We sell grounds-care machines to contractors and councils who cut steep banks, where nobody should walk behind a mower. We need a radio-controlled tracked mower with a dozer blade in front.

1. Volume is 400 a year. It is a middle-priced machine: cost matters, but it must stand up to daily contract work.
2. It drives straight up a 45 degree grass bank, holds there when stopped, and travels at 3.5 km/h or more on the level.
3. A rotary cutter turns at 2,800 rpm and cuts at least 450 mm in one pass. The operator sets the cutting height by radio, from 25 mm or less to 130 mm or more.
4. The dozer blade covers the full width of the tracks and takes 1,000 N on its lower edge. By radio, that edge goes at least 20 mm below ground and lifts at least 150 mm above it.
5. With the blade fitted, the machine is at most 1,400 mm long, 1,050 mm wide (our customers' gates) and 600 mm high. It weighs at most 200 kg, for trailer ramps.
6. There is no mains power on site, and the machine must be ready to go on within minutes of running empty.
7. The electrical system is 24 V, to suit our dealers' chargers, with a 1,500 W supply.
8. A stop button on the machine, or loss of radio, stops the travel and shuts the cutter down. Stones must be held back.
9. It works in rain, mud and dust, and on into dusk.
10. Tracks and cutter can be changed with hand tools.
11. Our shop cuts, folds, machines, welds and paints metal. Outside suppliers offer castings, forgings, mouldings, pressings, rubber, tube work, plating, electronics and drive components.

# The design

## What the bank and the blade ask

My mass budget is 152 kg, but the pieces add up to about 174 kg: chassis 50, tracks 17, track motors 14, batteries 13, wheels and lift 28, deck with engine and cutter 39, dozer 13. I calculate with 174.

- **Climb:** 174 x 9.81 x sin 45° = 1,207 N. Ten sprocket teeth at 60 mm pitch move the track 600 mm a turn, a radius of 95.5 mm. Gravity alone therefore asks 58 N m of each side.
- **Dozing:** the brief says 1,000 N. Two motors at 58 N m pull 2 x 58 / 0.0955 = 1,215 N. I size the blade's path for that, and the controller must hold the push to it while the blade is down.
- **Rough ground:** the machine can stand on two diagonal wheels, with 850 N on each.

## Choices that set the layout

| Question | Taken | Rejected | Why it loses |
|---|---|---|---|
| Energy | Petrol engine, 13 N m, with a generator | Batteries alone | An hour at 3.8 kW needs 6.6 sets of 24 V 24 Ah, or 83 kg of lead. That takes the machine past 200 kg, and there is no mains to refill it |
| Engine's place | On the deck, cutter on its shaft | On the frame, belt to the cutter | The belt would have to follow 130 mm of deck travel |
| Track drive | Sprocket 276 mm up, triangular track | Sprocket at the rear wheel, 84 mm up | The gear case would hang 38 mm above ground, against 230 mm now |
| Deck lift | Four cranks as a parallelogram | Deck hinged 500 mm behind the cutter | 130 mm of lift would tilt the cut by 15° |

Since the engine rides up and down, power reaches the tracks by cable, through a brushless gear motor on each side.

## What each drive must give

| Axis | Needed at the worst place | Available |
|---|---|---|
| Track, each side | 58 N m at 45°, plus rolling resistance | 64 N m rated, 129 peak; the brake holds 120 |
| Deck lift | 381 N x 153 mm = 58 N m, deck fully up | 2 x 1,500 N x 58 mm = 174 N m |
| Dozer | 1,215 N x 211 mm + 125 N x 200 mm for its weight = 281 N m, blade fully down | 4,000 N x 76 mm = 304 N m |
| Cutter | Depends on the grass | 13 N m, less 5 or more at full generator load |

The 25 mm output shaft has a 4 mm deep key seat. Taken as 21 mm round there, it sees 16 x 129,000 / (π x 21³) = 71 MPa at peak torque.

The generator turns at 2,800 x 112 / 80 = 3,920 rpm, close to the 3,900 at which it gives 1,500 W. Its bolts slide in slots to tension the belt.

## Cutting level between the tracks

The deck plate clears each side plate by 20 mm, and the ends of its front flap rod pass the stiffener inside by 7 mm. Its rear corners are cut away to pass the track motors. The bar sweeps 499 mm.

The crank pivots stand 282 mm apart. A 56° swing carries the edge from 20 to 150 mm above ground. The engine fills the middle, so an actuator lies on each rail. A cross tube joins the two sides, and tie links turn the rear cranks.

Welded frames stray in width. The lift shaft and deck therefore float 1.5 mm to each side, and the rear hangers are slotted 3 mm each way.

## A blade that pulls on its actuator

Soil pushing on the edge swings the blade down and under, so the rod works in tension. The self-locking screw holds it. The actuator's tail sits in a clevis bolted through the bumper into the front apron, and sleeves keep the bolts from crushing the tube.

With the blade fully down, each arm pivot pushes its side plate 1,570 N up and 1,430 N back. Where the plate's foot ends, a bend relief leaves only 16 mm of web. There 1,570 N x 101 mm would give over 800 MPa. A 6 mm doubler, 45 mm deep at that point, brings the plain bending stress to about 80 MPa. The relief's corner may see some 200 MPa, still to be tested.

## A frame for twisting ground

Each 4 mm side plate is folded into a top rail and a foot. The foot is welded to a 3 mm channel that carries the wheels, and three gussets stand in the corner. A 40 x 30 x 3 tube under the rear member ties the sides together. I expect about 5 mm of twist on two diagonal wheels, still to be tested.

Wheels run on pairs of 6204 bearings. One seat is 0.5 mm deeper, so the axle nut clamps the inner rings through a spacer and not the balls.

## Pieces and how they are made

At 400 a year, laser and press brake need no tool for each piece, so sheet does most of the work.

| Pieces | Material | Process and what it asks |
|---|---|---|
| Side plates, beams, front shelf, dozer plate, clevis | S355, 3 to 4 mm | Laser, folded; reliefs where folds end |
| Push arms, dozer lugs, sprockets | S355, 6 and 10 mm | Laser, flat |
| Gussets, ribs, cranks, links | S235, 4 to 6 mm | Laser, flat; pivot holes reamed |
| Deck top and skirts | S235, 3 mm | Laser, folded, welded |
| Box, lid, hoods | DC01, 1.5 to 2 mm | Laser, folded |
| Frame and deck tubes; bumper | S235 | Sawn, vented for welding; bent |
| Wheel hubs; dishes | S235; DC01 | Turned, seats bored after welding; spun |
| Sprocket hubs, cutter adapter | C45 | Turned, keyway broached |
| Cutter bar | 42CrMo4, 4 mm | Laser, folded, hardened, ground |
| Pivot bushes; spacers | Phosphor bronze; 11SMnPb30 | Turned |
| Battery pads and mats | EPDM | Die-cut |
| Control board | FR4 | Board house |

Engine, generator, gear motors, actuators, tracks, bearings, batteries, motor controller, radio and lamps are bought. Spinning the dishes and hardening the cutter bar are on neither of the brief's lists of shop and supplier work, so a source for each must be found.

## Leads and the stop

Batteries, motor controller and control board sit in the rear box, and their leads leave through five M32 glands. Leads to the deck hang in loops for its travel. Lamp and dozer leads run forward under the left rail. There are no hoses.

The stop button opens two loops. One drops the main contactor, the engine's fuel solenoid and the solenoid that holds its flywheel brake off; the other drops every relay, which also earths the ignition.

## Building and servicing it

Weld and paint the chassis, then bolt in the wheels from below. Fit the box, track motors, sprockets and electrics, then bumper, lamps and push arms. Build the deck on a bench, raise it from below and hang it on its cranks. Add the lift actuators, lay on the tracks with the idlers drawn back, then fit the hoods, the dozer's actuator and its plate.

To change a track, slacken the idler's axle nut and run back the tension nuts through the beam's window; the idler then slides back 43 mm. The cutter bar is held by one M10 and two M8 bolts.

## Verdicts

The model that follows has no stone curtains, no weights on the bumper and no control software, which must limit the push, watch the batteries and act on lost radio. Its release waits for all three.

- **Cost:** not costed. Pieces, bought parts and hours must be priced at 400 a year before release.
- **Daily contract work:** not shown. Fatigue of the welded frame and lift, and wear of tracks and bushes, must be worked out and then proved by an endurance run.
- **45° climb:** missed, for want of safety against tipping backwards. Taking moments of the groups above, with deck and blade raised, I put the centre of mass over the middle roller and some 255 mm up. The rear wheels stand 311 mm behind it, so the machine tips at arctan (311 / 255) = 51°. A tussock 60 mm high under the idlers uses up those 6°. Weights on the bumper must widen them; how heavy is to be worked out, as 10 kg there gain only about 2° and ask 3.3 N m more of each side. Gears of 27 to 1 would give 58 N m, no more than gravity takes; those of 30 to 1 give 58 x 30 / 27 = 64 N m. The 6 N m left cover a rolling resistance of 2 x 6 / 0.0955 = 126 N; beyond that the climb depends on the motors' short-term peak. Track grip and engine lubrication at that angle also need proof, and the engine's maker must allow that slope.
- **Holding on the bank:** the brakes are met, 120 N m against 58; grip to be tested.
- **Speed:** met, 100 rpm x 0.6 m = 3.6 km/h against 3.5.
- **Cut:** met, 499 mm wide against 450, and 20 to 150 mm high against 25 to 130. Whether the engine holds 2,800 rpm in heavy grass is to be tested. Strips under the tracks need overlapping passes.
- **Blade width and travel:** met. It is 930 mm wide over 910 mm of track, and its edge goes from 33 mm below ground to 181 mm above, against 20 and 150.
- **Blade strength:** to be tested. At the top lip of a 3 mm plate I estimate 340 MPa under 1,000 N, and so 340 x 1.215 = 413 MPa under 1,215 N, over the 355 MPa yield. The plate is therefore 4 mm thick, which brings the lip to 413 x 3 / 4 = 310 MPa at most. Even at rated torque the tracks can push 2 x 64 / 0.0955 = 1,340 N where they grip, which the blade's path is not sized for, so the controller must hold the push to 1,215 N while the blade is down. Downhill the machine's weight adds up to 1,207 N to the tracks' pull; a tilt sensor on the control board lets the controller take that off.
- **Size:** met, about 1,225 x 930 x 525 mm against 1,400 x 1,050 x 600, with deck and blade at their worst positions.
- **Mass:** met as drawn, about 174 kg against 200, though 22 kg over my budget. The curtains, the bumper weights, and the leads, fuel and oil that the sum leaves out must stay within the 26 kg left. At the full 200 kg, gravity on the bank would ask 58 x 200 / 174 = 67 N m of each side, over the rated 64, so they must weigh less or the motors give more.
- **Ready within minutes:** met for fuel, by refilling. At about 0.45 L/kWh, the 1.2 L tank lasts some 40 minutes at full load. A flat battery takes longer, as the fuel solenoid needs its current. The control board must therefore slow the travel first, as a warning to leave the bank, and stop it while the batteries can still start the engine.
- **24 V, 1,500 W:** 24 V is met, 1,500 W only at the generator. The regulator loses about 45 W, so some 1,455 W reach the batteries, which cover the peaks. The buyer is to be asked where the figure holds; if behind the regulator, the generator must give 1,545 W.
- **Stop and radio loss:** to be tested. With the fuel and ignition cut alone, the cutter would run down by itself. The engine therefore has a flywheel brake that a spring applies when the fuel solenoid drops; its stopping time is to be measured, and so is that of the tracks, whose brakes close when the contactor drops.
- **Stones:** missed. Skirts reach 8 mm below the bar, but stand 142 mm off the ground at the highest cut. Chain curtains must hang from the bumper's front and from under the rear box, down to the grass at every cut. How they hang is to be worked out. The lowered deck's lip comes some 50 mm ahead of the bumper, so the front one must lie over it and still clear the dozer's actuator; the rear one must not be swept under the deck into the cutter when the machine reverses.
- **Rain, mud and dust:** to be tested, above all on the rear box, where a fan blows outside air in through a mesh.
- **Dusk:** two 18 W lamps are fitted; their reach is to be tested.
- **Hand-tool service:** met for the cutter; track changing to be tried.

design.py (build123d, millimetres) builds the pieces and their assembly, and ends with product, the parts list, where each made piece names the folder of its shop programs. Its other words: bodies: what moves as one, the first standing still; joins: how the copies of a body hold; joints: a tree, each at 0 in the pose drawn; stops: copies that meet at the end of a range; loops: pins that close a linkage; couples: gears, screws, belts and cables; rolls: how it runs on the floor; cables: drawn only; order: each copy with the way it comes from, and how far; show: about six seconds of the product at work; along: threaded on before the wire is fixed; yearly: how many are made in a year; spec: the ratings, loads, sizes and flows of such a product; drives: what moves each axis. Part 1 of 4:

FILE: design.py
"""Radio-controlled tracked mower with a dozer blade. x forward from the middle roller, y to the left, z up."""
import math
from functools import cache

from build123d import *


RIGHT, LEFT = -1, 1
SIDES = (RIGHT, LEFT)
CLEAR = {3: 3.4, 4: 4.5, 5: 5.5, 6: 6.6, 8: 9, 10: 11, 12: 13.5}  # ISO 273 medium
COVER_HOLE = {6: 7, 8: 10}  # ISO 273 coarse, where a cover meets the welded frame
WELD_NUT = {6: (11, 5, 8), 8: (14, 6.5, 10.5)}  # DIN 929: flats, height, hole
RIVET_HOLE = 4.3  # for 4 mm rivets; the powder coat closes it to 4.1

# Running gear
TRACK_Y, TRACK_W, LINKS = 380, 150, 32
BELT_T, TREAD_H, CORD = 12, 12, 10  # carcass, tread lugs, cord line above the inner face
GUIDE_IN, GUIDE_OUT, GUIDE_H, CORE_H = 8, 24, 28, 7
WHEEL_R, IDLER_R = 60, 84
REAR_WHEEL = (-311, TREAD_H + BELT_T + WHEEL_R)
ROLLER = (0, REAR_WHEEL[1])
IDLER = (311, TREAD_H + BELT_T + IDLER_R)
SPROCKET = (-214, 276)
TEETH, TIP_R, ROOT_R, SPROCKET_T, SPROCKET_TURN = 10, 100, 78, 10, -82
HUB_D, HUB_FLANGE_D, HUB_FLANGE_T, HUB_IN, HUB_OUT, HUB_BOLT_R = 44, 92, 10, 20, 18, 36
AXLE_D, BEARING_D, BEARING_W, BEARING_PRESS = 20, 47, 14, 0.02  # 6204 in an N7 seat
WHEEL_HALF, DISH_Y, DISH_T, IDLER_T = 50, 27, 3, 12
WHEEL_HUB_D, DISH_SEAT_D, WHEEL_BORE, SPACER_D, SPACER_BORE = 59, 56, 40, 30, 20.5
BEARING_Y, SEAT_PLAY, SPACER_NOSE_D, SPACER_SAG, SHIELD_T = 30, 0.5, 27, 0.5, 5
FORK_PLAY, WHEEL_PLAY = 0.5, 0.4  # on each side before coating; the axle nut draws the thin walls up at 120 N m
FORK_T, FORK_H, FORK_L, FORK_NOSE = 4, 40, 93, 38
FORK_BLOCK, JAM_NUT_H = (96, 32, 12), 6
SHAFT_D, KEY_W, KEY_H, KEY_DEPTH, KEYWAY = 25, 8, 7, 4, 3.3  # DIN 6885

# Chassis
PLATE, SIDE_Y = 4, 288
RAIL_Z, RAIL_W, RAIL_FRONT, RAIL_LOW = 334, 32, 410, 259
SIDE_REAR, STEP_X, STEP_Z, SIDE_FOOT = -318, -277, 287, 47
ACCESSORY_HOLES, ACCESSORY_PITCH = (-68, 227), 40  # a pair for M8, one above the other, ahead of the sprocket
BEAM_T, BEAM_W, BEAM_TOP, BEAM_LOW = 3, 120, 160, 63
BEAM_REAR, BEAM_FRONT, BEAM_NOSE, WINDOW = -285, 329, 367, (146, 186)
SLOT = (264, 337)
GUSSET_X, GUSSET_T, GUSSET_H, GUSSET_W = (-160, 20, 193), 6, 85, 74
BULKHEAD_T, BULKHEAD_HOLE = 6, 14
FRAME_TUBE, FRAME_TUBE_X = (40, 30, 3), -293  # width, height, wall: it takes the frame's twist
KNEE_X, KNEE_Y, RIB_W, DOUBLER = -285, 125, 27, (170, 405)  # stiffeners inside the frame
DOUBLER_BELLY, DOUBLER_LOW = (215, 335), 140  # from where to where the doubler is deepest, and its lower edge there
LOOP_WIRE, LOOP_R, LOOP_LEG, LOOP_Z, LOOP_X, SHELF_LOOP_Y = 4, 9, 6, 284, (-43, 100, 270), 140  # cable loops
RAIL_LOOP, HARNESS_HOLE = (-170, 269), (-80, 268)  # on both rails, under the hood; the leads to the front pass through the left hole
MEMBER_T, MEMBER_TOP, EAR_Y, EAR_W = 3, 410, 230, 24
SHELF_REAR, APRON_LOW, RAIL_CHAMFER = 350, 280, 3
BUMPER_Z, BUMPER_H, BUMPER_T, BUMPER_WALL, BUMPER_HALF, BUMPER_R, BUMPER_END = 302, 40, 20, 2, 430, 50, 357
BUMPER_BOLT_Y, CLEVIS_BOLT_PITCH = (-244, -201, 201, 244), 18
SLEEVE_HOLE = {CLEAR[8]: 14, CLEAR[10]: 20}  # by the bolt's hole
MOTOR_BOLT_R, GEAR_D, SPUR_CASE, SPUR_CASE_L = 50, 80, (92, 97), 30  # the planetary stages stand outside the side plate, the spur stage inside
MOTOR_D, MOTOR_L, MOTOR_RISE, BRAKE_D, BRAKE_L = 104, 100, 32, 87, 36

# Deck lift
LINK_T, BUSH_FLANGE_T = 6, 2
LINK_GAP, CLOSE_GAP = 1.5, 0.5  # on each side: the lift shaft and the deck float by what the weldments stray in width; single links run close
HANGER_SLOT = 3  # each way: the rear hangers take up what their pitch strays
FRONT_PIVOT, REAR_PIVOT = (304, 311), (22, 311)
LEVER_R, ROD_ARM, TUBE_ARM, LEVER_LEAN = 16, 64, 106, 7.5
DECK_ARM, ARM_ANGLE, EYE_R = 153, -112, 14  # the arms that carry the deck
TUBE_D, TUBE_WALL, BOSS_D, BOSS_L = 22, 2, 26, 30
BUSH_D = {8: 13, 10: 17, 16: 25}  # a pivot bush's running diameter, by its bolt
BUSH_FLANGE_D = {8: 17, 10: 23, 16: 31}
LEVER_Y = SIDE_Y + LINK_GAP + LINK_T / 2
CRANK_Y = SIDE_Y - PLATE - BOSS_L - LINK_GAP - LINK_T / 2
LINK_Y, TIE_Y, REAR_BOSS_L = CRANK_Y - LINK_T - LINK_GAP, CRANK_Y - LINK_T - CLOSE_GAP, BOSS_L + LINK_GAP - CLOSE_GAP
ACTUATOR_Y, TAIL = 271, (89, 372)
LUG_X, LUG_W, LUG_H = -9, 40, 50
CLOSED, STROKE, ROD_D, PIN_HOLE, CLEVIS_GAP, CLEVIS_T = 182, 60, 20, 8.2, 28, 3

# Deck, from the crankshaft and the deck's top face
DECK = (28, 204)
DECK_T, DECK_HALF, DECK_FRONT, DECK_REAR, DECK_CORNER, TAIL_HALF, SKIRT_H, LIP = 3, 262, 372, -353, -108, 114, 105, 33
FLAP_T, FLAP_W, FLAP_PITCH, FLAP_L, FLAP_ROD_D, FLAP_ROD_Z, FLAP_INSET = 2, 69, 73.5, 86, 6, -18, 11
FRONT_FLAPS, REAR_FLAPS = 7, 3
CUT_D, BAR_W, BAR_T, BAR_Z, BAR_BOLT_R, BAR_HOLE, EDGE_L, EDGE_ANGLE, EDGE_LAND = 500, 56, 4, -96, 28, 10.2, 110, 25, 0.4
ENGINE_BOLT_R, ENGINE_PILOT_D = 101.5, 70
DECK_TUBE, DECK_TUBE_AT = (20, 30, 2), 128  # a square of tubes round the engine lifts the deck's lowest mode to 79 Hz
PULLEY_TOP, PULLEY_T, ENGINE_PULLEY_D, GENERATOR_PULLEY_D = -14, 18, 112, 80
V_TOP, V_H, V_PITCH, V_ANGLE, V_GROOVE = 13, 8, 3.3, 34, 12.5  # ISO 4183 section A, for datum diameters up to 118: 11 wide at the datum
GENERATOR_X, GENERATOR_BOLTS, GENERATOR_SHAFT_D = -218.6, (44, 124), 15  # centres for a belt AX 710
DRAW_BOLT, DRAW_BOSS_X, DRAW_LUG_X = (-43, 15), -40, -280  # y, z of the bolt that tensions the belt; its boss on the generator; its lug
ADAPTER_D, ADAPTER_FLANGE_D, ADAPTER_FLANGE_T = 42, 74, 10
GUARD_T, GUARD_HALF, GUARD_DEPTH, GUARD_STUDS = 1.5, 76, 48, [(x, s * 90) for x in (-240, -100) for s in SIDES]

# Dozer, from its pivot
DOZER = (433, 178)
DOZER_W, DOZER_T, DOZER_TOP, DOZER_LIP = 930, 4, (164, 159), 20
FACETS = ((97, 12), (96, 24), (107, 48))  # length, lean from upright
STRAP_Y, STRAP_W, STRAP_T, DOZER_BOLT_Y = 308, 54, 4, 316
ARM_W, ARM_L, ARM_DROP = 40, 190, 11
ARM_Y = SIDE_Y - PLATE - CLOSE_GAP - LINK_T / 2
DOZER_TAIL, DOZER_REACH, DOZER_SLOPE, DOZER_STROKE, BUMPER_CLEVIS_T = (460, 293), 215, 47, 70, 4
RIB_TOE, RIB_TIP = 76, 6  # the rib backs the strap past the lower bolt: its toe, so far down the last facet, and its depth there
LUG_HOLE = 8.5  # leaves the pin room for what the welding jig strays
LUG_ENDS, LUG_WAIST = (10, 80), 48  # the lugs' ends, so far down the first and the last facet; their waist, down the second, clears the actuator's barrel
LUG_TIP, LUG_DEPTH = 7, 24  # how far they stand off the plate at the ends, and from the upper fold to the waist

# Rear box, hood and lamps
SHEET, LID_T = 2, 1.5
BOX_FRONT, BOX_REAR, BOX_FLOOR, BOX_HALF, BOX_LIP = STEP_X - MEMBER_T, -443.5, STEP_Z + MEMBER_T, 286, 30
LID_Z, LID_FRONT, LID_KNEE, LID_EAVE, LID_SKIRT = 489.5, -277.5, -358, 421, 16
SEAL_W, SEAL_T, SEAL_SQUEEZE = 8, 4, 1.2  # foam strip between the lid and the front wall
METER, METER_Y, METER_DOWN = (58, 24), -135, 57  # its cut-out, and its place down the lid's slope
HINGE, HINGE_Y, HINGE_W, HINGE_RIVET_PITCH, LATCH_Z = (-277.5, 493.5), 178, 50, 28, 334
FAN, FAN_S, FAN_T, FAN_PITCH, FILTER_T = (-361, 375), 92, 25, 82.5, 1
SOCKET, SOCKET_PITCH = (-331, 447), 39
STOP_X, STOP_TRAVEL = -319, 4
GLAND_D, GLAND_FLATS, GLAND_H, GLAND_THREAD = 32, 36, 32, 10
GLANDS = {  # y, z on the front wall, and the holes of the insert: y, z, diameter
    "Battery gland": ((263, 458), ((0, 6, 9), (0, -6, 9))),
    "Earth gland": ((-263, 458), ((0, 6, 7.5), (0, -6, 7.5))),
    "Engine gland": ((0, 378), ((-5, -4, 7.5), (5, -4, 7.5), (-4, 6, 5), (4, 6, 4))),
    "Right motor gland": ((-230, 374), ((5, 0, 12), (-8, 0, 5))),
    "Left motor gland": ((230, 374), ((-5, 0, 12), (6, 6.5, 4), (9, 0, 5), (6, -6.5, 5))),
}
BOX_BOLT_Y, BOX_BOLT_Z, BOX_STUD = 260, 398, (-301, 250)
HOOD_Z, HOOD_REAR, HOOD_SIDE_REAR, HOOD_FRONT, HOOD_NOTCH_X, HOOD_NOTCH_Y = 490, -272, -240, -48, -102, 163
HOOD_THROAT_X, HOOD_THROAT_Y, HOOD_FLARE = -76, 138, 16
HOOD_BOLT_X, FOOT_BOLT = -238, (-31, 270)
HOOD_LIP_X, HOOD_LIP_HALF, HOOD_LIP_H = -266, 205, 18  # stiffens the rear edge
VENTS, VENT_PITCH, VENT_W, VENT_FRONT = 14, 12.3, 7, -66
ISOLATOR, ISOLATOR_PITCH = (228, 400), 56
LAMP_X, LAMP_Y, LAMP_HOOD_Z, LAMP_HOOD_X, LAMP_HOOD_Y, LAMP_HOOD_BOLT = 372, 202, 409, (368, 416), (113, 154, 271), (388, 92)

# Electrics
BATTERY, BATTERY_Y, PAD, PAD_T, MAT_T, BATTERY_STRAP_W = (77, 181, 167), 116, (150, 50, 6), 6, 3, 30
BATTERY_X = BOX_FRONT - SHEET - PAD_T - BATTERY[0] / 2
FLOOR_Z = BOX_FLOOR + SHEET
BATTERY_Z, STRAP_FOOT_X, STRAP_TAB_Z = FLOOR_Z + SHEET + MAT_T, -381, 476
CONTROLLER, CONTROLLER_HOLES = (-416, -160), [(x, y) for x in (-12, 12) for y in (-75, 75)]
CONTACTOR, CONTACTOR_HOLES = (-396, -26), [(0, -26), (0, 26)]
FUSE, FUSE_HOLES = (-404, 32), [(-20, 0), (20, 0)]
BRACKET, BRACKET_W, BRACKET_H, BRACKET_HOLES = (-393, 152), 180, 116, [(-17, -70), (-17, 70)]
BOARD, BOARD_T, BOARD_Z, STANDOFF_L = (170, 90), 1.6, 66, 12
SOCKETS = {"supply": 68, "dozer": 53, "right lift": 35, "left lift": 26, "right fan": 14, "left fan": 5, "lamps": -5.5,  # along the board's top edge
           "engine": -18.5, "stop": -31.5, "drive": -46, "receiver": -65}
PEGS = {"dozer": (0, 6.6), "right lift": (0, 6.6), "left lift": (0, 6.6), "supply": (0, 8.6), "drive": (2.35, 4.6), "receiver": (3.85, 4.6)}  # off the socket's middle, and under the edge
BOARD_HOLES = [(x, y) for x in (-80, 80) for y in (-40, 40)] + [(-17, -40)]  # the fifth backs the fuses
WALL_UNITS = {"regulator": (-88, 414, 110), "solenoid": (75, 376, 56)}  # y, z, pitch of two studs
ANTENNA_Y, ANTENNA_DOWN, ANTENNA_D, ANTENNA_H = 150, 23, 34, 13  # outside the steel, high on the lid's slope
RECEIVER_Y, RECEIVER_DOWN = -60, 45  # under the lid's slope
WALL_STUDS = [(y + s * pitch / 2, z) for y, z, pitch in WALL_UNITS.values() for s in SIDES]


def polar(start, length, angle):
    """The point at that length and angle from start."""
    return (start[0] + length * math.cos(math.radians(angle)), start[1] + length * math.sin(math.radians(angle)))


def heading(a, b):
    return math.degrees(math.atan2(b[1] - a[1], b[0] - a[0]))


def corner_edges(points, closed=True):
    """Lines and arcs through points (x, y), or (x, y, radius) at a rounded corner."""
    spots, runs = [Vector(*p[:2]) for p in points], []
    for k, p in enumerate(points):
        here = spots[k]
        if len(p) < 3 or not p[2]:
            runs.append((here, None, here))
            continue
        u, v = (spots[k - 1] - here).normalized(), (spots[(k + 1) % len(spots)] - here).normalized()
        half = math.radians(u.get_angle(v)) / 2
        back = p[2] / math.tan(half)
        runs.append((here + u * back, here + (u + v).normalized() * (p[2] / math.sin(half) - p[2]), here + v * back))
    edges = []
    for k, (start, middle, end) in enumerate(runs):
        if middle is not None:
            edges.append(Edge.make_three_point_arc(start, middle, end))
        onward = runs[(k + 1) % len(runs)][0]
        if (closed or k < len(runs) - 1) and (onward - end).length > 1e-6:
            edges.append(Edge.make_line(end, onward))
    return edges


def upward(edges):
    face = Face(Wire(edges))
    return face if face.normal_at().Z > 0 else -face


def outline(*points):
    """A flat outline with sharp or rounded corners."""
    return upward(corner_edges(points))


def tangents(circles):
    """For each circle (x, y, r) of an anticlockwise loop, the angle at which the loop leaves it."""
    pairs = zip(circles, [*circles[1:], circles[0]])
    return [heading(a, b) - math.degrees(math.acos((a[2] - b[2]) / math.dist(a[:2], b[:2]))) for a, b in pairs]


def loop_edges(circles):
    edges, leaves = [], tangents(circles)
    for k, circle in enumerate(circles):
        onward, wrap = circles[(k + 1) % len(circles)], (leaves[k] - leaves[k - 1]) % 360
        edges.append(Edge.make_three_point_arc(*(polar(circle, circle[2], leaves[k - 1] + wrap * f) for f in (0, 0.5, 1))))
        edges.append(Edge.make_line(polar(circle, circle[2], leaves[k]), polar(onward, onward[2], leaves[k])))
    return edges


def wrapped(*circles):
    """The outline that a band takes round circles (x, y, r), anticlockwise."""
    return upward(loop_edges(circles))


def folded(t, *points, r=None):
    """The section of a folded sheet: points run along one face, the metal lies on their left, the inside radius is t."""
    r, ways = r or t, [heading(a, b) for a, b in zip(points, points[1:])]
    near, far = [points[0]], [polar(points[0], t, ways[0] + 90)]
    for p, a, b in zip(points[1:], ways, ways[1:]):
        turn = (b - a + 180) % 360 - 180
        near.append((*p, r + t if turn > 0 else r))
        far.append((*polar(p, t / math.cos(math.radians(turn / 2)), a + turn / 2 + 90), r if turn > 0 else r + t))
    return outline(*near, points[-1], polar(points[-1], t, ways[-1] + 90), *far[::-1])


def flange(t, a, b, normal, out, *points, holes=()):
    """A square flange on the sheet's edge a to b. a and b lie on the face that looks along normal, and out points off the edge.
    points and holes (faces) are drawn along the edge from a, and down from that face."""
    a, b, normal, out = Vector(a), Vector(b), Vector(normal), Vector(out)
    along, centre = (b - a).normalized(), a - normal * 2 * t
    bend = Solid.revolve(Face(Wire.make_polygon([a, b, b - normal * t, a - normal * t])), 90, Axis(centre, normal.cross(out)))
    face = outline((0, 2 * t), *points, ((b - a).length, 2 * t))
    face = face.cut(*holes).faces()[0] if holes else face
    leaf = Solid.extrude(Plane(a + out * t, along, along.cross(-normal)) * face, out * t)
    return bend.fuse(leaf).clean()


def slot(a, b, width):
    return wrapped((*a, width / 2), (*b, width / 2))


def disc(at, d):
    return upward([Edge.make_circle(d / 2, Plane((*at, 0)))])


def side_view(y=0):
    """Sketch plane for x and z; it extrudes toward -y."""
    return Plane.XZ.offset(-y)


def on(at, z=(0, 0, 1), x=None):
    """A place: the piece's origin at a point, its z axis along z."""
    x = x or ((0, 1, 0) if abs(z[0]) > 0.99 else (z[2], 0, -z[0]) if not z[1] else (1, 0, 0))
    return Location(Plane(at, x, z))


def across(point, y):
    return (point[0], y, point[1])


def turned(*profile):
    """A solid of revolution about z from points (radius, z)."""
    with BuildPart() as solid:
        with BuildSketch(Plane.XZ):
            add(outline(*profile))
        revolve(axis=Axis.Z)
    return solid.part


def other_hand(piece):
    with BuildPart() as twin:
        mirror(piece, about=Plane.XZ)
    return twin.part


UP = (Align.CENTER, Align.CENTER, Align.MIN)
DOWN = (Align.CENTER, Align.CENTER, Align.MAX)

# The lift linkage and the dozer in their drawn pose
ROD_PIN = polar(FRONT_PIVOT, ROD_ARM, 90 - LEVER_LEAN)
TIE_PIN = polar(REAR_PIVOT, ROD_ARM, 90 - LEVER_LEAN)
TUBE_AT = polar(FRONT_PIVOT, TUBE_ARM, 90 - LEVER_LEAN)
ARM_END = polar((0, 0), DECK_ARM, 90 - ARM_ANGLE)
FRONT_HANGER, REAR_HANGER = (polar(p, DECK_ARM, 90 - ARM_ANGLE - LEVER_LEAN) for p in (FRONT_PIVOT, REAR_PIVOT))
LIFT_REACH = math.dist(TAIL, ROD_PIN)
DOZER_PIN = polar(DOZER_TAIL, DOZER_REACH, -DOZER_SLOPE)
CREASES = [DOZER_TOP]  # the plate's face: top, two folds, lower edge
for facet_length, facet_lean in FACETS:
    CREASES.append(polar(CREASES[-1], facet_length, facet_lean - 90))
DOZER_BOLTS = ((0, 48), (2, 54))  # facet, distance down it
DOZER_HOLE = (1, 48)
FLAP_RODS = (DECK_FRONT - FLAP_INSET, DECK_REAR + FLAP_INSET)
ENGINE_BOLTS = [polar((0, 0), ENGINE_BOLT_R, a) for a in (60, 180, 300)]
GENERATOR_HOLES = [(i * GENERATOR_BOLTS[0] / 2, j * GENERATOR_BOLTS[1] / 2) for i in SIDES for j in SIDES]
MOTOR_HOLES = [polar((0, 0), MOTOR_BOLT_R, a) for a in (45, 135, 225, 315)]
HUB_HOLES = [polar((0, 0), HUB_BOLT_R, a) for a in (0, 90, 180, 270)]
FAN_HOLES = [(i * FAN_PITCH / 2, j * FAN_PITCH / 2) for i in SIDES for j in SIDES]
BEAM_INSIDE = BEAM_W / 2 - BEAM_T
FORK_HALF = BEAM_INSIDE - FORK_PLAY
BOX_STUDS = [(BOX_STUD[0], s * BOX_STUD[1]) for s in SIDES]


def on_facet(facet, down, behind=0):
    """A point of the dozer plate: so far down a facet, and so far behind its face."""
    lean = FACETS[facet][1]
    return polar(polar(CREASES[facet], down, lean - 90), behind, lean + 180)


def behind_crease(k, behind):
    a, b = FACETS[k - 1][1], FACETS[k][1]
    return polar(CREASES[k], behind / math.cos(math.radians((b - a) / 2)), (a + b) / 2 + 180)


def facet_place(facet, down, y, behind=0):
    lean = math.radians(FACETS[facet][1])
    return on(across(on_facet(facet, down, behind), y), (math.cos(lean), 0, math.sin(lean)))


# ---------------------------------------------------------------- Chassis

@cache
def make_right_side_plate():
    """Web with the rail folded in and a foot folded out; y = 0 is the outer face."""
    foot, foot_end, tongue_r = BEAM_TOP + PLATE, BEAM_FRONT, 17
    with BuildPart() as plate:
        with BuildSketch(Plane.YZ.offset(SIDE_REAR)):
            add(folded(PLATE, (RAIL_W, RAIL_Z), (0, RAIL_Z), (0, foot), (-SIDE_FOOT, foot)))
        extrude(amount=RAIL_FRONT - SIDE_REAR)
        with BuildSketch(side_view()):
            add(outline((SIDE_REAR, STEP_Z), (STEP_X, STEP_Z), (STEP_X, RAIL_Z), (SIDE_REAR, RAIL_Z)))  # seat of the rear box
            add(outline((RAIL_FRONT, RAIL_LOW + RAIL_CHAMFER), (RAIL_FRONT - RAIL_CHAMFER, RAIL_LOW), (243, RAIL_LOW, 38), (243, 183, 38), (290, 183, 60),
                        (385, DOZER[1] + tongue_r, 60), (RAIL_FRONT, DOZER[1] + tongue_r)))
            add(outline((foot_end, BEAM_TOP), (RAIL_FRONT, BEAM_TOP), (RAIL_FRONT, foot + 8), (foot_end, foot + 8)))  # bend relief
        extrude(amount=SIDE_FOOT, both=True, mode=Mode.SUBTRACT)
        with BuildSketch(side_view(PLATE)):
            nose, low, high = DOZER[0] + tongue_r, DOZER[1] - tongue_r, DOZER[1] + tongue_r
            add(outline((RAIL_FRONT, high), (RAIL_FRONT, foot + 10), (foot_end + 6, foot + 10), (foot_end + 6, low, 4), (nose, low, tongue_r), (nose, high, tongue_r)))
        extrude(amount=PLATE)
        with BuildSketch(side_view(PLATE)):
            with Locations(SPROCKET):
                Circle(GEAR_D / 2 + 0.2)
                with Locations(*MOTOR_HOLES):
                    Circle(CLEAR[8] / 2)
            with Locations(FRONT_PIVOT, REAR_PIVOT):
                Circle(16.5 / 2)
            with Locations(DOZER):
                Circle(10.2 / 2)
            with Locations((385, RAIL_LOW + 13)):  # lashing hole
                Circle(CLEAR[8] / 2)
            with Locations(ACCESSORY_HOLES), GridLocations(0, ACCESSORY_PITCH, 1, 2):
                Circle(COVER_HOLE[8] / 2)
        extrude(amount=PLATE, mode=Mode.SUBTRACT)
        with BuildSketch(Plane.XY.offset(RAIL_Z)):
            with Locations((FOOT_BOLT[0], SIDE_Y - FOOT_BOLT[1])):
                Circle(WELD_NUT[6][2] / 2)
            with Locations((HARNESS_HOLE[0], SIDE_Y - HARNESS_HOLE[1])):
                Circle(16 / 2)
        extrude(amount=-PLATE, mode=Mode.SUBTRACT)
    return plate.part


@cache
def make_left_side_plate():
    return other_hand(make_right_side_plate())


@cache
def make_right_beam():
    """Channel, open below, that carries the three lower wheels; y = 0 is the track's centre."""
    half, shoulder = BEAM_W / 2, BEAM_TOP - 2 * BEAM_T - 1
    nose_r, tail_r = (shoulder - BEAM_LOW) / 2, REAR_WHEEL[1] - BEAM_LOW
    with BuildPart() as beam:
        with BuildSketch(Plane.YZ.offset(-350)):
            add(folded(BEAM_T, (half, BEAM_LOW), (half, BEAM_TOP), (-half, BEAM_TOP), (-half, BEAM_LOW)))
        extrude(amount=BEAM_NOSE + 350)
        with BuildSketch(side_view()):
            add(wrapped((*REAR_WHEEL, tail_r), (BEAM_NOSE - nose_r, BEAM_LOW + nose_r, nose_r), (BEAM_REAR + 2, shoulder - 4, 4)))
            add(outline((BEAM_REAR, shoulder - 8), (BEAM_FRONT, shoulder - 8), (BEAM_FRONT, BEAM_TOP), (BEAM_REAR, BEAM_TOP)))
            with Locations(REAR_WHEEL, ROLLER):
                Circle(SPACER_BORE / 2, mode=Mode.SUBTRACT)
            add(slot((SLOT[0], IDLER[1]), (SLOT[1], IDLER[1]), SPACER_BORE), mode=Mode.SUBTRACT)
        extrude(amount=half, both=True, mode=Mode.INTERSECT)
        with BuildSketch(side_view(-half)):  # window to the tension nuts
            add(outline((WINDOW[0], BEAM_TOP), (WINDOW[0], IDLER[1], 7), (WINDOW[1], IDLER[1], 7), (WINDOW[1], BEAM_TOP)))
        extrude(amount=-10, mode=Mode.SUBTRACT)
        with BuildSketch(Plane.XY.offset(BEAM_TOP)):
            add(outline((WINDOW[0], -half + 8), (WINDOW[1], -half + 8), (WINDOW[1], 28, 7), (WINDOW[0], 28, 7)))
            notch, start = GUIDE_OUT + 8, GUSSET_X[2] + 7
            add(outline((BEAM_FRONT, -notch), (BEAM_FRONT, notch), (start, notch, 8), (start, -notch, 8)))
            add(outline((BEAM_REAR, -36), (BEAM_REAR + 24, -36, 20), (BEAM_REAR + 24, 36, 20), (BEAM_REAR, 36)))
        extrude(amount=-BEAM_T, mode=Mode.SUBTRACT)
    return beam.part


@cache
def make_left_beam():
    return other_hand(make_right_beam())


@cache
def make_gusset():
    """Stands in the corner between side plate and beam, and steps over the side plate's foot."""
    with BuildPart() as gusset:
        with BuildSketch():
            with BuildLine():
                Polyline((5, GUSSET_H), (0, GUSSET_H), (0, PLATE + 6), (6, PLATE), (SIDE_FOOT + 1, PLATE), (SIDE_FOOT + 1, 0), (GUSSET_W, 0), (GUSSET_W, 5))
                RadiusArc((GUSSET_W, 5), (5, GUSSET_H), 90)
            make_face()
        extrude(amount=GUSSET_T / 2, both=True)
    return gusset.part


@cache
def make_tension_bulkhead():
    top, low = BEAM_TOP - BEAM_T - IDLER[1], -25
    with BuildPart() as bulkhead:
        with BuildSketch():
            half = BEAM_INSIDE
            add(outline((-half, low), (half, low), (half, top - 5), (half - 5, top), (5 - half, top), (-half, top - 5)))
            Circle(BULKHEAD_HOLE / 2, mode=Mode.SUBTRACT)
        extrude(amount=BULKHEAD_T)
    return bulkhead.part


WEB_LOW = BEAM_TOP + 2 * PLATE  # where a side plate's inner face runs into the bend of its foot


def vent_height(wall):
    return 2 * wall + VENT_D / 2 + 1


def box_tube(section, length):
    """Rectangular tube along y, standing on z = 0, with a vent and drain in its rear wall."""
    width, high, wall = section
    with BuildPart() as tube:
        with BuildSketch(side_view()):
            with Locations((0, high / 2)):
                RectangleRounded(width, high, 2 * wall)
                RectangleRounded(width - 2 * wall, high - 2 * wall, wall, mode=Mode.SUBTRACT)
        extrude(amount=length / 2, both=True)
        with Locations(on((-width / 2, 0, vent_height(wall)), (-1, 0, 0))):
            Hole(VENT_D / 2, wall)
    return tube.part


VENT_D, FRAME_TUBE_L, FRAME_TUBE_Z = 4, 2 * (SIDE_Y - PLATE), STEP_Z - FRAME_TUBE[1]


@cache
def make_frame_tube():
    """Ties the side plates under the rear member, so that the frame can stand on two diagonal wheels."""
    return box_tube(FRAME_TUBE, FRAME_TUBE_L)


@cache
def make_corner_knee():
    """Carries a track's overhang from the side plate into the frame tube; the origin is the corner between them."""
    reach, drop = SIDE_Y - PLATE - KNEE_Y, FRAME_TUBE_Z - WEB_LOW
    with BuildPart() as knee:
        with BuildSketch():
            add(outline((0, -5), (-5, 0), (-reach, 0), (-reach, -10), (-16, -drop), (0, -drop)))
        extrude(amount=PLATE / 2, both=True)
    return knee.part


@cache
def make_side_rib():
    """Backs the rear gusset beside the track motor, from the foot up to the rail."""
    top = RAIL_Z - PLATE - WEB_LOW
    with BuildPart() as rib:
        with BuildSketch():
            add(outline((0, 0), (0, top - 6), (-6, top), (-RIB_W, top), (-RIB_W, 0, 8)))
        extrude(amount=GUSSET_T / 2, both=True)
    return rib.part


@cache
def make_tongue_doubler():
    """Deepens the neck of the tongue that carries a push arm, and bridges its bend relief."""
    (rear, front), low = DOUBLER, BEAM_TOP + 1
    belly = [(x, DOUBLER_LOW, 30) for x in DOUBLER_BELLY]
    return link([outline((rear, low, 4), *belly, (front, low, 4), (front, low + 31, 4), (385, low + 31), (290, low + 19), (rear, low + 19, 4))], [])


@cache
def make_cable_loop():
    """Wire loop that the leads are threaded through and tied to; its feet stand on z = 0."""
    top = LOOP_LEG + LOOP_R
    with BuildPart() as loop:
        with BuildLine(Plane.XZ) as path:
            Line((-LOOP_R, 0), (-LOOP_R, LOOP_LEG))
            ThreePointArc((-LOOP_R, LOOP_LEG), (0, top), (LOOP_R, LOOP_LEG))
            Line((LOOP_R, LOOP_LEG), (LOOP_R, 0))
        with BuildSketch():
            with Locations((-LOOP_R, 0)):
                Circle(LOOP_WIRE / 2)
        sweep(path=path.wire())
    return loop.part


@cache
def make_rear_member():
    """Ties the side plates, carries the rear box, and holds the hood on two ears."""
    ear_top, ear_in, ear_out = HOOD_Z - SHEET - MEMBER_T, EAR_Y - EAR_W / 2, EAR_Y + EAR_W / 2
    with BuildPart() as member:
        with BuildSketch(side_view()):
            add(folded(MEMBER_T, (SIDE_REAR, STEP_Z), (STEP_X, STEP_Z), (STEP_X, ear_top), (HOOD_BOLT_X + 14, ear_top)))
        extrude(amount=SIDE_Y, both=True)
        with BuildSketch(Plane.YZ.offset(BOX_FRONT)):
            y, z, pitch = WALL_UNITS["regulator"]
            tab = [(y - pitch / 2 - 14, MEMBER_TOP, 6), (y - pitch / 2 - 14, z + 26, 8), (y + pitch / 2 + 14, z + 26, 8), (y + pitch / 2 + 14, MEMBER_TOP, 6)]
            add(outline((-ear_in, HOOD_Z), (-ear_in, MEMBER_TOP, 10), *tab, (ear_in, MEMBER_TOP, 10), (ear_in, HOOD_Z)))
            for s in SIDES:
                add(outline((s * ear_out, HOOD_Z), (s * ear_out, MEMBER_TOP, 10), (s * SIDE_Y, MEMBER_TOP), (s * SIDE_Y, HOOD_Z)))
            with Locations(*[at for at, _ in GLANDS.values() if at[1] < MEMBER_TOP]):
                Circle(23)
            with Locations(*[(s * BOX_BOLT_Y, BOX_BOLT_Z) for s in SIDES]):
                Circle(CLEAR[8] / 2)
            with Locations(*WALL_STUDS):
                Circle(5 / 2)
        extrude(amount=60, mode=Mode.SUBTRACT)
        with Locations(*[(*at, BOX_FLOOR) for at in BOX_STUDS]):
            Hole(8 / 2, MEMBER_T)
        with Locations(*[(HOOD_BOLT_X, s * EAR_Y, HOOD_Z - SHEET) for s in SIDES]):
            Hole(WELD_NUT[6][2] / 2, MEMBER_T)
    return member.part


@cache
def make_front_shelf():
    """Flush between the rails, with an apron for the bumper."""
    half, edge, deep = SIDE_Y - RAIL_W, RAIL_FRONT - 2 * PLATE, RAIL_Z - APRON_LOW
    wing, knee = RAIL_W - PLATE, RAIL_Z - RAIL_LOW - RAIL_CHAMFER  # the apron deepens toward the side plates
    holes = [disc((half + y, RAIL_Z - BUMPER_Z), CLEAR[10]) for y in BUMPER_BOLT_Y]
    holes += [disc((half, RAIL_Z - BUMPER_Z + s * CLEVIS_BOLT_PITCH / 2), CLEAR[8]) for s in SIDES]
    with BuildPart() as shelf:
        with BuildSketch(Plane.XY.offset(RAIL_Z)):
            add(outline((SHELF_REAR, -half), (edge, -half), (edge, half), (SHELF_REAR, half)))
            with Locations(*[(LAMP_X, s * LAMP_Y) for s in SIDES]):
                Circle(CLEAR[8] / 2, mode=Mode.SUBTRACT)
            with Locations(*[(LAMP_HOOD_BOLT[0], s * LAMP_HOOD_BOLT[1]) for s in SIDES]):
                Circle(WELD_NUT[8][2] / 2, mode=Mode.SUBTRACT)
        extrude(amount=-PLATE)
        add(flange(PLATE, (edge, -half, RAIL_Z), (edge, half, RAIL_Z), (0, 0, 1), (1, 0, 0),
                   (0, 12), (-wing, 12), (-wing, knee), (6, knee), (56, deep),
                   (2 * half - 56, deep), (2 * half - 6, knee), (2 * half + wing, knee), (2 * half + wing, 12), (2 * half, 12), holes=holes))
    return shelf.part


def pivot_boss(length):
    r, bore = BOSS_D / 2, 16.5 / 2
    return turned((bore, 0), (r - 0.5, 0), (r, 0.5), (r, length - 0.5), (r - 0.5, length), (bore, length))


@cache
def make_pivot_boss():
    return pivot_boss(BOSS_L)


@cache
def make_rear_pivot_boss():
    return pivot_boss(REAR_BOSS_L)


@cache
def make_actuator_lug():
    """U of flat bar on the rail for a lift actuator's tail; the origin lies under the pin."""
    half = CLEVIS_GAP / 2 + CLEVIS_T
    with BuildPart() as lug:
        with BuildSketch(Plane.YZ.offset(LUG_X)):
            add(folded(CLEVIS_T, (-half, LUG_H), (-half, 0), (half, 0), (half, LUG_H)))
        extrude(amount=LUG_W / 2, both=True)
        with Locations(on((0, 0, TAIL[1] - RAIL_Z), (0, 1, 0))):
            Hole(PIN_HOLE / 2)
    return lug.part


BUMPER_PATH = [(BUMPER_END - RAIL_FRONT, BUMPER_T / 2 - BUMPER_HALF), (BUMPER_T / 2, BUMPER_T / 2 - BUMPER_HALF, BUMPER_R),
               (BUMPER_T / 2, BUMPER_HALF - BUMPER_T / 2, BUMPER_R), (BUMPER_END - RAIL_FRONT, BUMPER_HALF - BUMPER_T / 2)]
BUMPER_HOLES = [(y, 0, CLEAR[10]) for y in BUMPER_BOLT_Y] + [(0, s * CLEVIS_BOLT_PITCH / 2, CLEAR[8]) for s in SIDES]


@cache
def make_bumper():
    """Rectangular tube with swept-back ends; the origin is the middle of its back."""
    with BuildPart() as bumper:
        with BuildSketch(Plane.YZ.offset(BUMPER_PATH[0][0])):
            with Locations((BUMPER_PATH[0][1], 0)):
                RectangleRounded(BUMPER_T, BUMPER_H, 2 * BUMPER_WALL)
                RectangleRounded(BUMPER_T - 2 * BUMPER_WALL, BUMPER_H - 2 * BUMPER_WALL, BUMPER_WALL, mode=Mode.SUBTRACT)
        sweep(path=Wire(corner_edges(BUMPER_PATH, closed=False)))
        with BuildSketch(Plane.YZ):
            for y, z, d in BUMPER_HOLES:
                add(disc((y, z), d))
        extrude(amount=BUMPER_T, mode=Mode.SUBTRACT)
        with BuildSketch(Plane.YZ):  # the sleeves go in from behind
            for y, z, d in BUMPER_HOLES:
                add(disc((y, z), SLEEVE_HOLE[d]))
        extrude(amount=BUMPER_WALL, mode=Mode.SUBTRACT)
    return bumper.part


def crush_sleeve(bolt):
    """Keeps a bolt from crushing the tube."""
    return sleeve(SLEEVE_HOLE[CLEAR[bolt]] - 0.3, bolt + 0.5, BUMPER_T - BUMPER_WALL)


@cache
def make_bumper_sleeve():
    return crush_sleeve(10)


@cache
def make_clevis_sleeve():
    return crush_sleeve(8)


@cache
def make_bumper_cap():
    """Soft cap that is stretched over the tube's end; z = 0 is that end."""
    section = lambda more: RectangleRounded(BUMPER_T + 2 * more, BUMPER_H + 2 * more, 2 * BUMPER_WALL + more, mode=Mode.PRIVATE)
    with BuildPart() as cap:
        with BuildSketch(Plane.XY.offset(2.5)):
            add(section(1.5))
        extrude(amount=-13.5)
        fillet(cap.edges().group_by(Axis.Z)[-1], 1.5)
        with BuildSketch():
            add(section(-0.04))
        extrude(amount=-11, mode=Mode.SUBTRACT)
    return cap.part


@cache
def make_bumper_clevis():
    """U for the dozer actuator's tail; the origin is the middle of its back."""
    half, pin = CLEVIS_GAP / 2 + BUMPER_CLEVIS_T, (DOZER_TAIL[0] - RAIL_FRONT - BUMPER_T, DOZER_TAIL[1] - BUMPER_Z)
    with BuildPart() as clevis:
        with BuildSketch():
            add(folded(BUMPER_CLEVIS_T, (pin[0] + 10, half), (0, half), (0, -half), (pin[0] + 10, -half)))
        extrude(amount=24, both=True)
        with BuildSketch(side_view()):
            add(wrapped((*pin, 10), (14, 15, 6), (-10, 15, 6), (-10, pin[1] - 5, 6)))
            with Locations(pin):
                Circle(PIN_HOLE / 2, mode=Mode.SUBTRACT)
        extrude(amount=half, both=True, mode=Mode.INTERSECT)
        with BuildSketch(Plane.YZ):
            with GridLocations(0, CLEVIS_BOLT_PITCH, 1, 2):
                Circle(CLEAR[8] / 2)
        extrude(amount=BUMPER_CLEVIS_T, mode=Mode.SUBTRACT)
    return clevis.part


# ---------------------------------------------------------------- Running gear

TRACK_WHEELS = [(*REAR_WHEEL, WHEEL_R), (*IDLER, IDLER_R), (*SPROCKET, ROOT_R + CORE_H)]


def track_band(offset):
    return [(x, z, r + offset) for x, z, r in TRACK_WHEELS]


def track_stations(shift):
    """A place on the track's inner face at each link, shift links past a sprocket tooth: x along the track, z outward."""
    circles, runs = track_band(CORD), []
    leaves = tangents(circles)
    for k in (2, 0, 1):
        a, b = circles[k], circles[(k + 1) % 3]
        runs.append((a, leaves[k - 1], math.radians((leaves[k] - leaves[k - 1]) % 360) * a[2], True))
        runs.append((a, leaves[k], math.dist(polar(a, a[2], leaves[k]), polar(b, b[2], leaves[k])), False))
    total, places = sum(run[2] for run in runs), []
    first = math.radians((SPROCKET_TURN + 180 - leaves[1]) % 360) * circles[2][2]
    for link in range(LINKS):
        s = (first + (link + shift) * total / LINKS) % total
        for circle, angle, length, bent in runs:
            if s <= length:
                angle += math.degrees(s / circle[2]) * bent
                at = polar(polar(circle, circle[2] - CORD, angle), 0 if bent else s, angle + 90)
                places.append(on(across(at, 0), across(polar((0, 0), 1, angle), 0), across(polar((0, 0), 1, angle + 90), 0)))
                break
            s -= length
    return places


@cache
def make_rubber_track():
    """Endless rubber track 150 x 60 x 32: two rows of cross-shaped lugs outside, steel cores with guide horns inside."""
    half, top = TRACK_W / 2, BELT_T + TREAD_H
    with BuildPart() as lug:
        for z, spread, edge in ((BELT_T - 4, 7, half - 1), (top, 0, half - 13)):
            bar, nub, inner, outer = 7 + spread, 17 + spread * 0.8, 37 - spread * 0.6, 48 + spread * 0.6
            with BuildSketch(Plane.XY.offset(z)):
                add(outline((-bar, 13 - spread / 2), (bar, 13 - spread / 2), (bar, inner - 4), (nub, inner), (nub, outer), (bar, outer + 4),
                            (bar, edge), (-bar, edge), (-bar, outer + 4), (-bar - 4, (inner + outer) / 2), (-bar, inner - 4)))
        loft(ruled=True)
        mirror(about=Plane.XZ)
    with BuildPart() as core:
        with BuildSketch(side_view()):
            add(outline((-20, 4), (-10, -GUIDE_H, 4), (10, -GUIDE_H, 4), (20, 4)))
        extrude(amount=GUIDE_OUT, both=True)
        with Locations((0, 0, -CORE_H)):
            Box(44, 2 * GUIDE_IN, GUIDE_H, align=DOWN, mode=Mode.SUBTRACT)
        with BuildSketch(side_view()):
            for s in SIDES:
                add(outline((s * 9, -CORE_H), (s * 22, -CORE_H), (s * 22, 4), (s * 14, 4)))
        extrude(amount=GUIDE_IN, both=True, mode=Mode.SUBTRACT)
    with BuildPart() as track:
        for place in track_stations(0.5):
            add(place * lug.part)
        with BuildSketch(side_view()):
            add(wrapped(*track_band(top)))
        extrude(amount=half, both=True, mode=Mode.INTERSECT)
    with BuildPart() as carcass:
        for width, offset in ((half, BELT_T), (12, BELT_T + 5)):
            with BuildSketch(side_view()):
                add(wrapped(*track_band(offset)))
                add(wrapped(*TRACK_WHEELS), mode=Mode.SUBTRACT)
            extrude(amount=width, both=True)
        with Locations(*track_stations(0)):  # windows for the sprocket's teeth
            Box(24, 2 * GUIDE_IN - 2, 2 * BELT_T + 14, mode=Mode.SUBTRACT)
        add([*track.solids(), *(place * core.part for place in track_stations(0.5))])
    return carcass.part


@cache
def make_sprocket():
    with BuildPart() as sprocket:
        with BuildSketch():
            Circle(ROOT_R)
            with PolarLocations(0, TEETH):
                add(outline((ROOT_R - 4, -12), (TIP_R, -6, 3), (TIP_R, 6, 3), (ROOT_R - 4, 12)))
            with BuildSketch(mode=Mode.SUBTRACT) as windows:
                Circle(ROOT_R - 12)
                Circle(HUB_FLANGE_D / 2, mode=Mode.SUBTRACT)
                with PolarLocations(ROOT_R / 2, TEETH // 2):
                    Rectangle(ROOT_R, 20, mode=Mode.SUBTRACT)
                fillet(windows.vertices(), 5)
            Circle(HUB_D / 2 + 0.15, mode=Mode.SUBTRACT)
            with Locations(*HUB_HOLES):
                Circle(CLEAR[8] / 2, mode=Mode.SUBTRACT)
        extrude(amount=SPROCKET_T / 2, both=True)
    return sprocket.part


def keyway(shaft_d, width, depth):
    """The keyway in a hub's bore, toward +x."""
    return outline((0, -width / 2), (shaft_d / 2 + depth, -width / 2), (shaft_d / 2 + depth, width / 2), (0, width / 2))


def bored(d, low, high):
    """Profile points of a bore with a lead-in at each end, from the top down."""
    return [(d / 2 + 0.5, high), (d / 2, high - 0.5), (d / 2, low + 0.5), (d / 2 + 0.5, low)]


@cache
def make_sprocket_hub():
    """z = 0 is the sprocket's middle plane."""
    back, front, r, rim = SPROCKET_T / 2, SPROCKET_T / 2 + HUB_FLANGE_T, HUB_D / 2, HUB_FLANGE_D / 2
    with BuildPart() as hub:
        add(turned((r - 1, -HUB_IN), (r, 1 - HUB_IN), (r, back), (rim - 0.5, back), (rim, back + 0.5), (rim, front - 1), (rim - 1, front),
                   (19, front), (19, HUB_OUT - 1), (18, HUB_OUT), *bored(SHAFT_D, -HUB_IN, HUB_OUT)))
        with BuildSketch():
            add(keyway(SHAFT_D, KEY_W, KEYWAY))
            with Locations(*HUB_HOLES):
                Circle(8 / 2)
        extrude(amount=HUB_IN, both=True, mode=Mode.SUBTRACT)
    return hub.part


SEAT_FLOORS = {1: BEARING_Y, -1: BEARING_Y - SEAT_PLAY}


def wheel_hub(seat_d):
    """One seat is deeper: its bearing is pressed on both rings until it meets the spacer, so the nut's clamp passes the balls by."""
    seat, mouth, r = seat_d / 2, BEARING_D / 2 + 0.5, DISH_SEAT_D / 2
    half = lambda s: [(x, s * z) for x, z in ((WHEEL_HUB_D / 2, DISH_Y), (r, DISH_Y), (r, WHEEL_HALF - 1), (r - 1, WHEEL_HALF), (mouth, WHEEL_HALF),
                                              (seat, WHEEL_HALF - mouth + seat), (seat, SEAT_FLOORS[s]), (WHEEL_BORE / 2, SEAT_FLOORS[s]))]
    return turned(*half(1), *half(-1)[::-1])


@cache
def make_wheel_hub():
    return wheel_hub(BEARING_D - BEARING_PRESS)


@cache
def make_wheel_dish():
    with BuildPart() as cup:
        with BuildSketch(Plane.XZ):
            add(folded(DISH_T, (DISH_SEAT_D / 2 + 0.1, 0), (WHEEL_R, 0), (WHEEL_R, WHEEL_HALF - DISH_Y)))
        revolve(axis=Axis.Z)
    return cup.part


@cache
def make_idler_disc():
    """Runs on the track's cores, between the guide horns."""
    with BuildPart() as idler:
        with BuildSketch():
            Circle(IDLER_R - CORE_H)
            with BuildSketch(mode=Mode.SUBTRACT) as windows:
                Circle(IDLER_R - CORE_H - 13)
                Circle(WHEEL_HUB_D / 2 + 12, mode=Mode.SUBTRACT)
                with PolarLocations(IDLER_R / 2, 5):
                    Rectangle(IDLER_R, 18, mode=Mode.SUBTRACT)
                fillet(windows.vertices(), 6)
            Circle(WHEEL_HUB_D / 2 + 0.2, mode=Mode.SUBTRACT)
        extrude(amount=IDLER_T / 2, both=True)
    return idler.part


def sleeve(d, bore, length):
    with BuildPart() as ring:
        Cylinder(d / 2, length, align=UP)
        chamfer(ring.edges().filter_by(GeomType.CIRCLE), 0.3)
        Cylinder(bore / 2, length, align=UP, mode=Mode.SUBTRACT)
    return ring.part


BEARING_OUT = BEARING_Y + BEARING_W


@cache
def make_bearing_spacer():
    """Its collar keeps it in line with the bearings until the bolt is through."""
    nose, r, collar = SPACER_NOSE_D / 2, SPACER_D / 2, WHEEL_BORE / 2 - SPACER_SAG
    half = [(collar, 5), (r, 5 + collar - r), (r, BEARING_Y - r + nose), (nose, BEARING_Y)]
    return turned(*[(x, -z) for x, z in half[::-1]], *half, *bored(SPACER_BORE, -BEARING_Y, BEARING_Y))


def outer_spacer(wall):
    """From a bearing's inner ring, at z = 0, toward the wall. Its flange rests in the hub's mouth until the bolt is through, and keeps mud off the seal."""
    nose, r, rim, length = SPACER_NOSE_D / 2, SPACER_D / 2, BEARING_D / 2 - SPACER_SAG, wall - WHEEL_PLAY - BEARING_OUT
    return turned((nose, 0), (nose, 1), (rim - 0.5, 1), (rim, 1.5), (rim, 1 + SHIELD_T), (r, 1 + SHIELD_T), (r, length - 1), (r - 1, length), *bored(SPACER_BORE, 0, length))


@cache
def make_wheel_spacer():
    return outer_spacer(BEAM_INSIDE)


@cache
def make_idler_spacer():
    return outer_spacer(FORK_HALF - FORK_T)


@cache
def make_tension_fork():
    """The origin is the idler's axle; the legs close the beam's slots from inside."""
    with BuildPart() as fork:
        with BuildSketch():
            add(folded(FORK_T, (FORK_NOSE, FORK_HALF), (-FORK_L, FORK_HALF), (-FORK_L, -FORK_HALF), (FORK_NOSE, -FORK_HALF)))
        extrude(amount=FORK_H / 2, both=True)
        with Locations(on((0, 0, 0), (0, 1, 0))):
            Hole(SPACER_BORE / 2)
        with Locations(on((-FORK_L, 0, 0), (-1, 0, 0))):
            Hole(CLEAR[12] / 2, FORK_T)
    return fork.part


@cache
def make_fork_block():
    """Takes the tension bolt's thread, and spreads its push over the fork's back."""
    with BuildPart() as block:
        with BuildSketch():
            RectangleRounded(*FORK_BLOCK[:2], 4)
            Circle(12 / 2, mode=Mode.SUBTRACT)
        extrude(amount=FORK_BLOCK[2])
    return block.part


# The gear motor's origin is its mounting face; the shaft points along +z, and +y is up.
SHOULDER_Z = TRACK_Y - HUB_IN - (SIDE_Y - PLATE)
HUB_END_Z = SHOULDER_Z + HUB_IN + HUB_OUT
SPLIT_PIN_Z, HUB_KEY_L = HUB_END_Z + 12.5, 32

@cache
def make_gear_motor_case():
    """Two planetary stages and the output bearings ahead of the mounting face; a spur stage and the motor behind it."""
    gear, end, motor, back = GEAR_D / 2, SHOULDER_Z - 4, MOTOR_D / 2, -SPUR_CASE_L - MOTOR_L
    seam = lambda r, z: [(r, z - 0.6), (r - 0.6, z), (r, z + 0.6)]
    with BuildPart() as case:
        add(turned((15.1, 0), (gear, 0), *seam(gear, 10), *seam(gear, 46), (gear, end - 7), (gear - 2, end - 5), (24, end - 5), (23, end), (15.1, end)))
        with Locations((0, 0, end - 5)), PolarLocations(gear - 8, 6):  # screws of the bearing cover
            Cylinder(4.2, 3, align=UP)
        with BuildSketch():
            with Locations((0, (SPUR_CASE[1] - SPUR_CASE[0]) / 2)):
                RectangleRounded(*SPUR_CASE, 10)
        extrude(amount=-SPUR_CASE_L)
        with Locations((0, MOTOR_RISE)):
            add(turned((0, back), (motor - 2, back), (motor, back + 2), *seam(motor, back + 14), *seam(motor, -SPUR_CASE_L - 12), (motor, -SPUR_CASE_L), (0, -SPUR_CASE_L)))
            with Locations((0, motor + 11, back + 15)):  # terminal box
                Box(36, 30, 26)
        with BuildSketch():
            with Locations(*MOTOR_HOLES):
                Circle(8 / 2)
        extrude(amount=-20, mode=Mode.SUBTRACT)
    return case.part


@cache
def make_gear_motor_brake():
    r, front = BRAKE_D / 2, -SPUR_CASE_L - MOTOR_L
    with BuildPart() as brake:
        with Locations((0, MOTOR_RISE, front - BRAKE_L)):
            add(turned((0, 0), (20, 0), (22, 2), (r, 2, 5), (r, BRAKE_L), (0, BRAKE_L)))
            with Locations((0, 0, 2)), PolarLocations(r - 10, 3, start_angle=90):
                Cylinder(3.5, 2, align=DOWN)
    return brake.part


def key_seat(shaft_d, width, depth, z, length):
    """The round-ended seat of a parallel key, on the +x side of a shaft along z."""
    with BuildPart() as seat:
        with BuildSketch(Plane.YZ.offset(shaft_d / 2 - depth)):
            with Locations((0, z)):
                SlotOverall(length, width, rotation=90)
        extrude(amount=depth)
    return seat.part


@cache
def make_gear_motor_shaft():
    end, r = HUB_END_Z + 19, SHAFT_D / 2
    with BuildPart() as shaft:
        add(turned((0, 0.2), (15, 0.2), (15, SHOULDER_Z), (r, SHOULDER_Z), (r, HUB_END_Z - 2), (r - 1, HUB_END_Z - 1), (8, HUB_END_Z - 1), (8, end - 1), (7, end), (0, end)))
        add(key_seat(SHAFT_D, KEY_W, KEY_DEPTH, SHOULDER_Z + 18, HUB_KEY_L), mode=Mode.SUBTRACT)
        with Locations(on((0, 0, SPLIT_PIN_Z), (1, 0, 0))):
            Cylinder(4 / 2, 20, mode=Mode.SUBTRACT)
    return shaft.part


# ---------------------------------------------------------------- Deck lift

def link(faces, holes):
    """A flat link in x and z; holes are (point, diameter)."""
    with BuildPart() as flat:
        with BuildSketch(side_view()):
            for face in faces:
                add(face)
            for at, d in holes:
                add(disc(at, d), mode=Mode.SUBTRACT)
        extrude(amount=LINK_T / 2, both=True)
    return flat.part


PIVOT_HOLE = ((0, 0), BUSH_D[16])


@cache
def make_lift_lever():
    return link([wrapped((0, 0, LEVER_R + 2), (0, TUBE_ARM, LEVER_R))], [PIVOT_HOLE, ((0, ROD_ARM), PIN_HOLE)])


@cache
def make_front_crank():
    arms = [wrapped((0, 0, LEVER_R + 4), (0, TUBE_ARM, LEVER_R)), wrapped((0, 0, LEVER_R + 4), (*ARM_END, EYE_R))]
    return link(arms, [PIVOT_HOLE, ((0, ROD_ARM), PIN_HOLE), (ARM_END, PIN_HOLE), ((0, TUBE_ARM), TUBE_D + 0.4)])


@cache
def make_rear_crank():
    arms = [wrapped((0, 0, LEVER_R), (0, ROD_ARM, EYE_R)), wrapped((0, 0, LEVER_R + 4), (*ARM_END, EYE_R))]
    return link(arms, [PIVOT_HOLE, ((0, ROD_ARM), PIN_HOLE), (ARM_END, PIN_HOLE)])


@cache
def make_tie_link():
    length = FRONT_PIVOT[0] - REAR_PIVOT[0]
    return link([wrapped((0, 0, 12.5), (length, 0, 12.5))], [((0, 0), BUSH_D[8]), ((length, 0), BUSH_D[8])])


CROSS_TUBE_L = 2 * LEVER_Y - LINK_T


@cache
def make_cross_tube():
    with BuildPart() as tube:
        with BuildSketch(side_view()):
            Circle(TUBE_D / 2)
            Circle(TUBE_D / 2 - TUBE_WALL, mode=Mode.SUBTRACT)
        extrude(amount=CROSS_TUBE_L / 2, both=True)
        Cylinder(3 / 2, TUBE_D, align=DOWN, mode=Mode.SUBTRACT)  # weld vent and drain
    return tube.part


BUSH_L, CLOSE_BUSH_L, BUSH_PLAY = LINK_T + 2 * LINK_GAP, LINK_T + 2 * CLOSE_GAP, 0.1


def pivot_bush(bolt, length=BUSH_L):
    """The bolt clamps it, and a link turns on it; z = 0 is the end that bears on the work."""
    r, rim, top = (BUSH_D[bolt] - BUSH_PLAY) / 2, BUSH_FLANGE_D[bolt] / 2, length + BUSH_FLANGE_T
    bore = (bolt + (0.2 if bolt < 16 else 0.5)) / 2
    return turned((bore, 0), (r - 0.4, 0), (r, 0.4), (r, length), (rim, length), (rim, top), (bore, top))


@cache
def make_crank_bush():
    return pivot_bush(16)


@cache
def make_link_bush():
    return pivot_bush(8)


@cache
def make_rear_crank_bush():
    return pivot_bush(16, CLOSE_BUSH_L)


@cache
def make_tie_bush():
    return pivot_bush(8, CLOSE_BUSH_L)


@cache
def make_dozer_bush():
    return pivot_bush(10, CLOSE_BUSH_L)


ROD_SPACER_L = (LEVER_Y - CRANK_Y - LINK_T - ROD_D) / 2 - CLOSE_GAP


@cache
def make_rod_spacer():
    return sleeve(13.5, PIN_HOLE, ROD_SPACER_L)


# An actuator's origin is its tail pin; the rod points along +x and the motor lies above it.
GEAR_CASE, BARREL_START, BARREL_END = (13, 41), 55, 151
LIFT_CAN, DOZER_CAN = (38, 94, 37), (46, 104, 42)  # the motor's diameter, length and distance from the rod


def actuator_case(can, on_side=False):
    """One that lies on its side has its tail eye turned a quarter, and its gland opposite the motor."""
    (d, length, rise), (back, front) = can, GEAR_CASE
    half, end = d / 2 + 1, front + length
    section = lambda r: outline((-r, -r, 6), (r, -r, 6), (r, rise + r, r - 1), (-r, rise + r, r - 1))
    with BuildPart() as case:
        for start, stop, r in ((back, back + 12, half), (back + 12, back + 13, half - 0.6), (back + 13, front, half)):  # cover, seam and housing
            with BuildSketch(Plane.YZ.offset(start)):
                add(section(r))
            extrude(amount=stop - start)
        chamfer(case.edges().group_by(Axis.X)[0], 1.5)
        with BuildSketch(Plane.YZ.offset(front)):  # socket of the barrel
            RectangleRounded(36, 35, 5)
            Circle(ROD_D / 2 + 0.1, mode=Mode.SUBTRACT)
        extrude(amount=BARREL_START - front)
        with Locations(on((front, 0, rise), (1, 0, 0))):  # motor, with its end cap and bearing boss
            add(turned((0, 0), (d / 2, 0), (d / 2, length - 9), (d / 2 - 0.6, length - 8.5), (d / 2, length - 8), (d / 2, length, 3), (7, length), (7, length + 4), (0, length + 4)))
        with Locations(on((end, 0, rise), (1, 0, 0))), GridLocations(0, d - 12, 1, 2):  # tie screws
            Cylinder(2.5, 2, align=UP)
        with Locations(on(((back + front) / 2, -10, -half), (0, 0, -1)) if on_side else on((back, 0, rise + 5), (-1, 0, 0))):  # cable gland
            Cylinder(5.5, 11, align=UP)
        with BuildSketch(Plane.XY if on_side else side_view()):  # tail eye
            add(outline((-10, -10, 10), (back, -10), (back, 10), (-10, 10, 10)))
            Circle(PIN_HOLE / 2, mode=Mode.SUBTRACT)
        extrude(amount=CLEVIS_GAP / 2 - 0.2, both=True)
    return case.part


@cache
def make_actuator_case():
    return actuator_case(LIFT_CAN)


@cache
def make_dozer_actuator_case():
    """Its motor lies to the right of the barrel, clear of the raised deck's lip."""
    return actuator_case(DOZER_CAN, on_side=True)  # its lead leaves sideways, clear of the bumper


@cache
def make_actuator_barrel():
    with BuildPart() as barrel:
        with BuildSketch(Plane.YZ.offset(BARREL_START)):
            RectangleRounded(32, 35, 8)
            with GridLocations(32, 11, 2, 2):  # flutes of the extrusion
                Rectangle(6, 4, mode=Mode.SUBTRACT)
        extrude(amount=BARREL_END - BARREL_START - 8)
        with BuildSketch(Plane.YZ.offset(BARREL_END - 8)):
            RectangleRounded(33, 35, 6)
        extrude(amount=8)
        with Locations(on((BARREL_START, 0, 0), (1, 0, 0))):
            Cylinder(ROD_D / 2 + 0.1, BARREL_END, align=UP, mode=Mode.SUBTRACT)
    return barrel.part
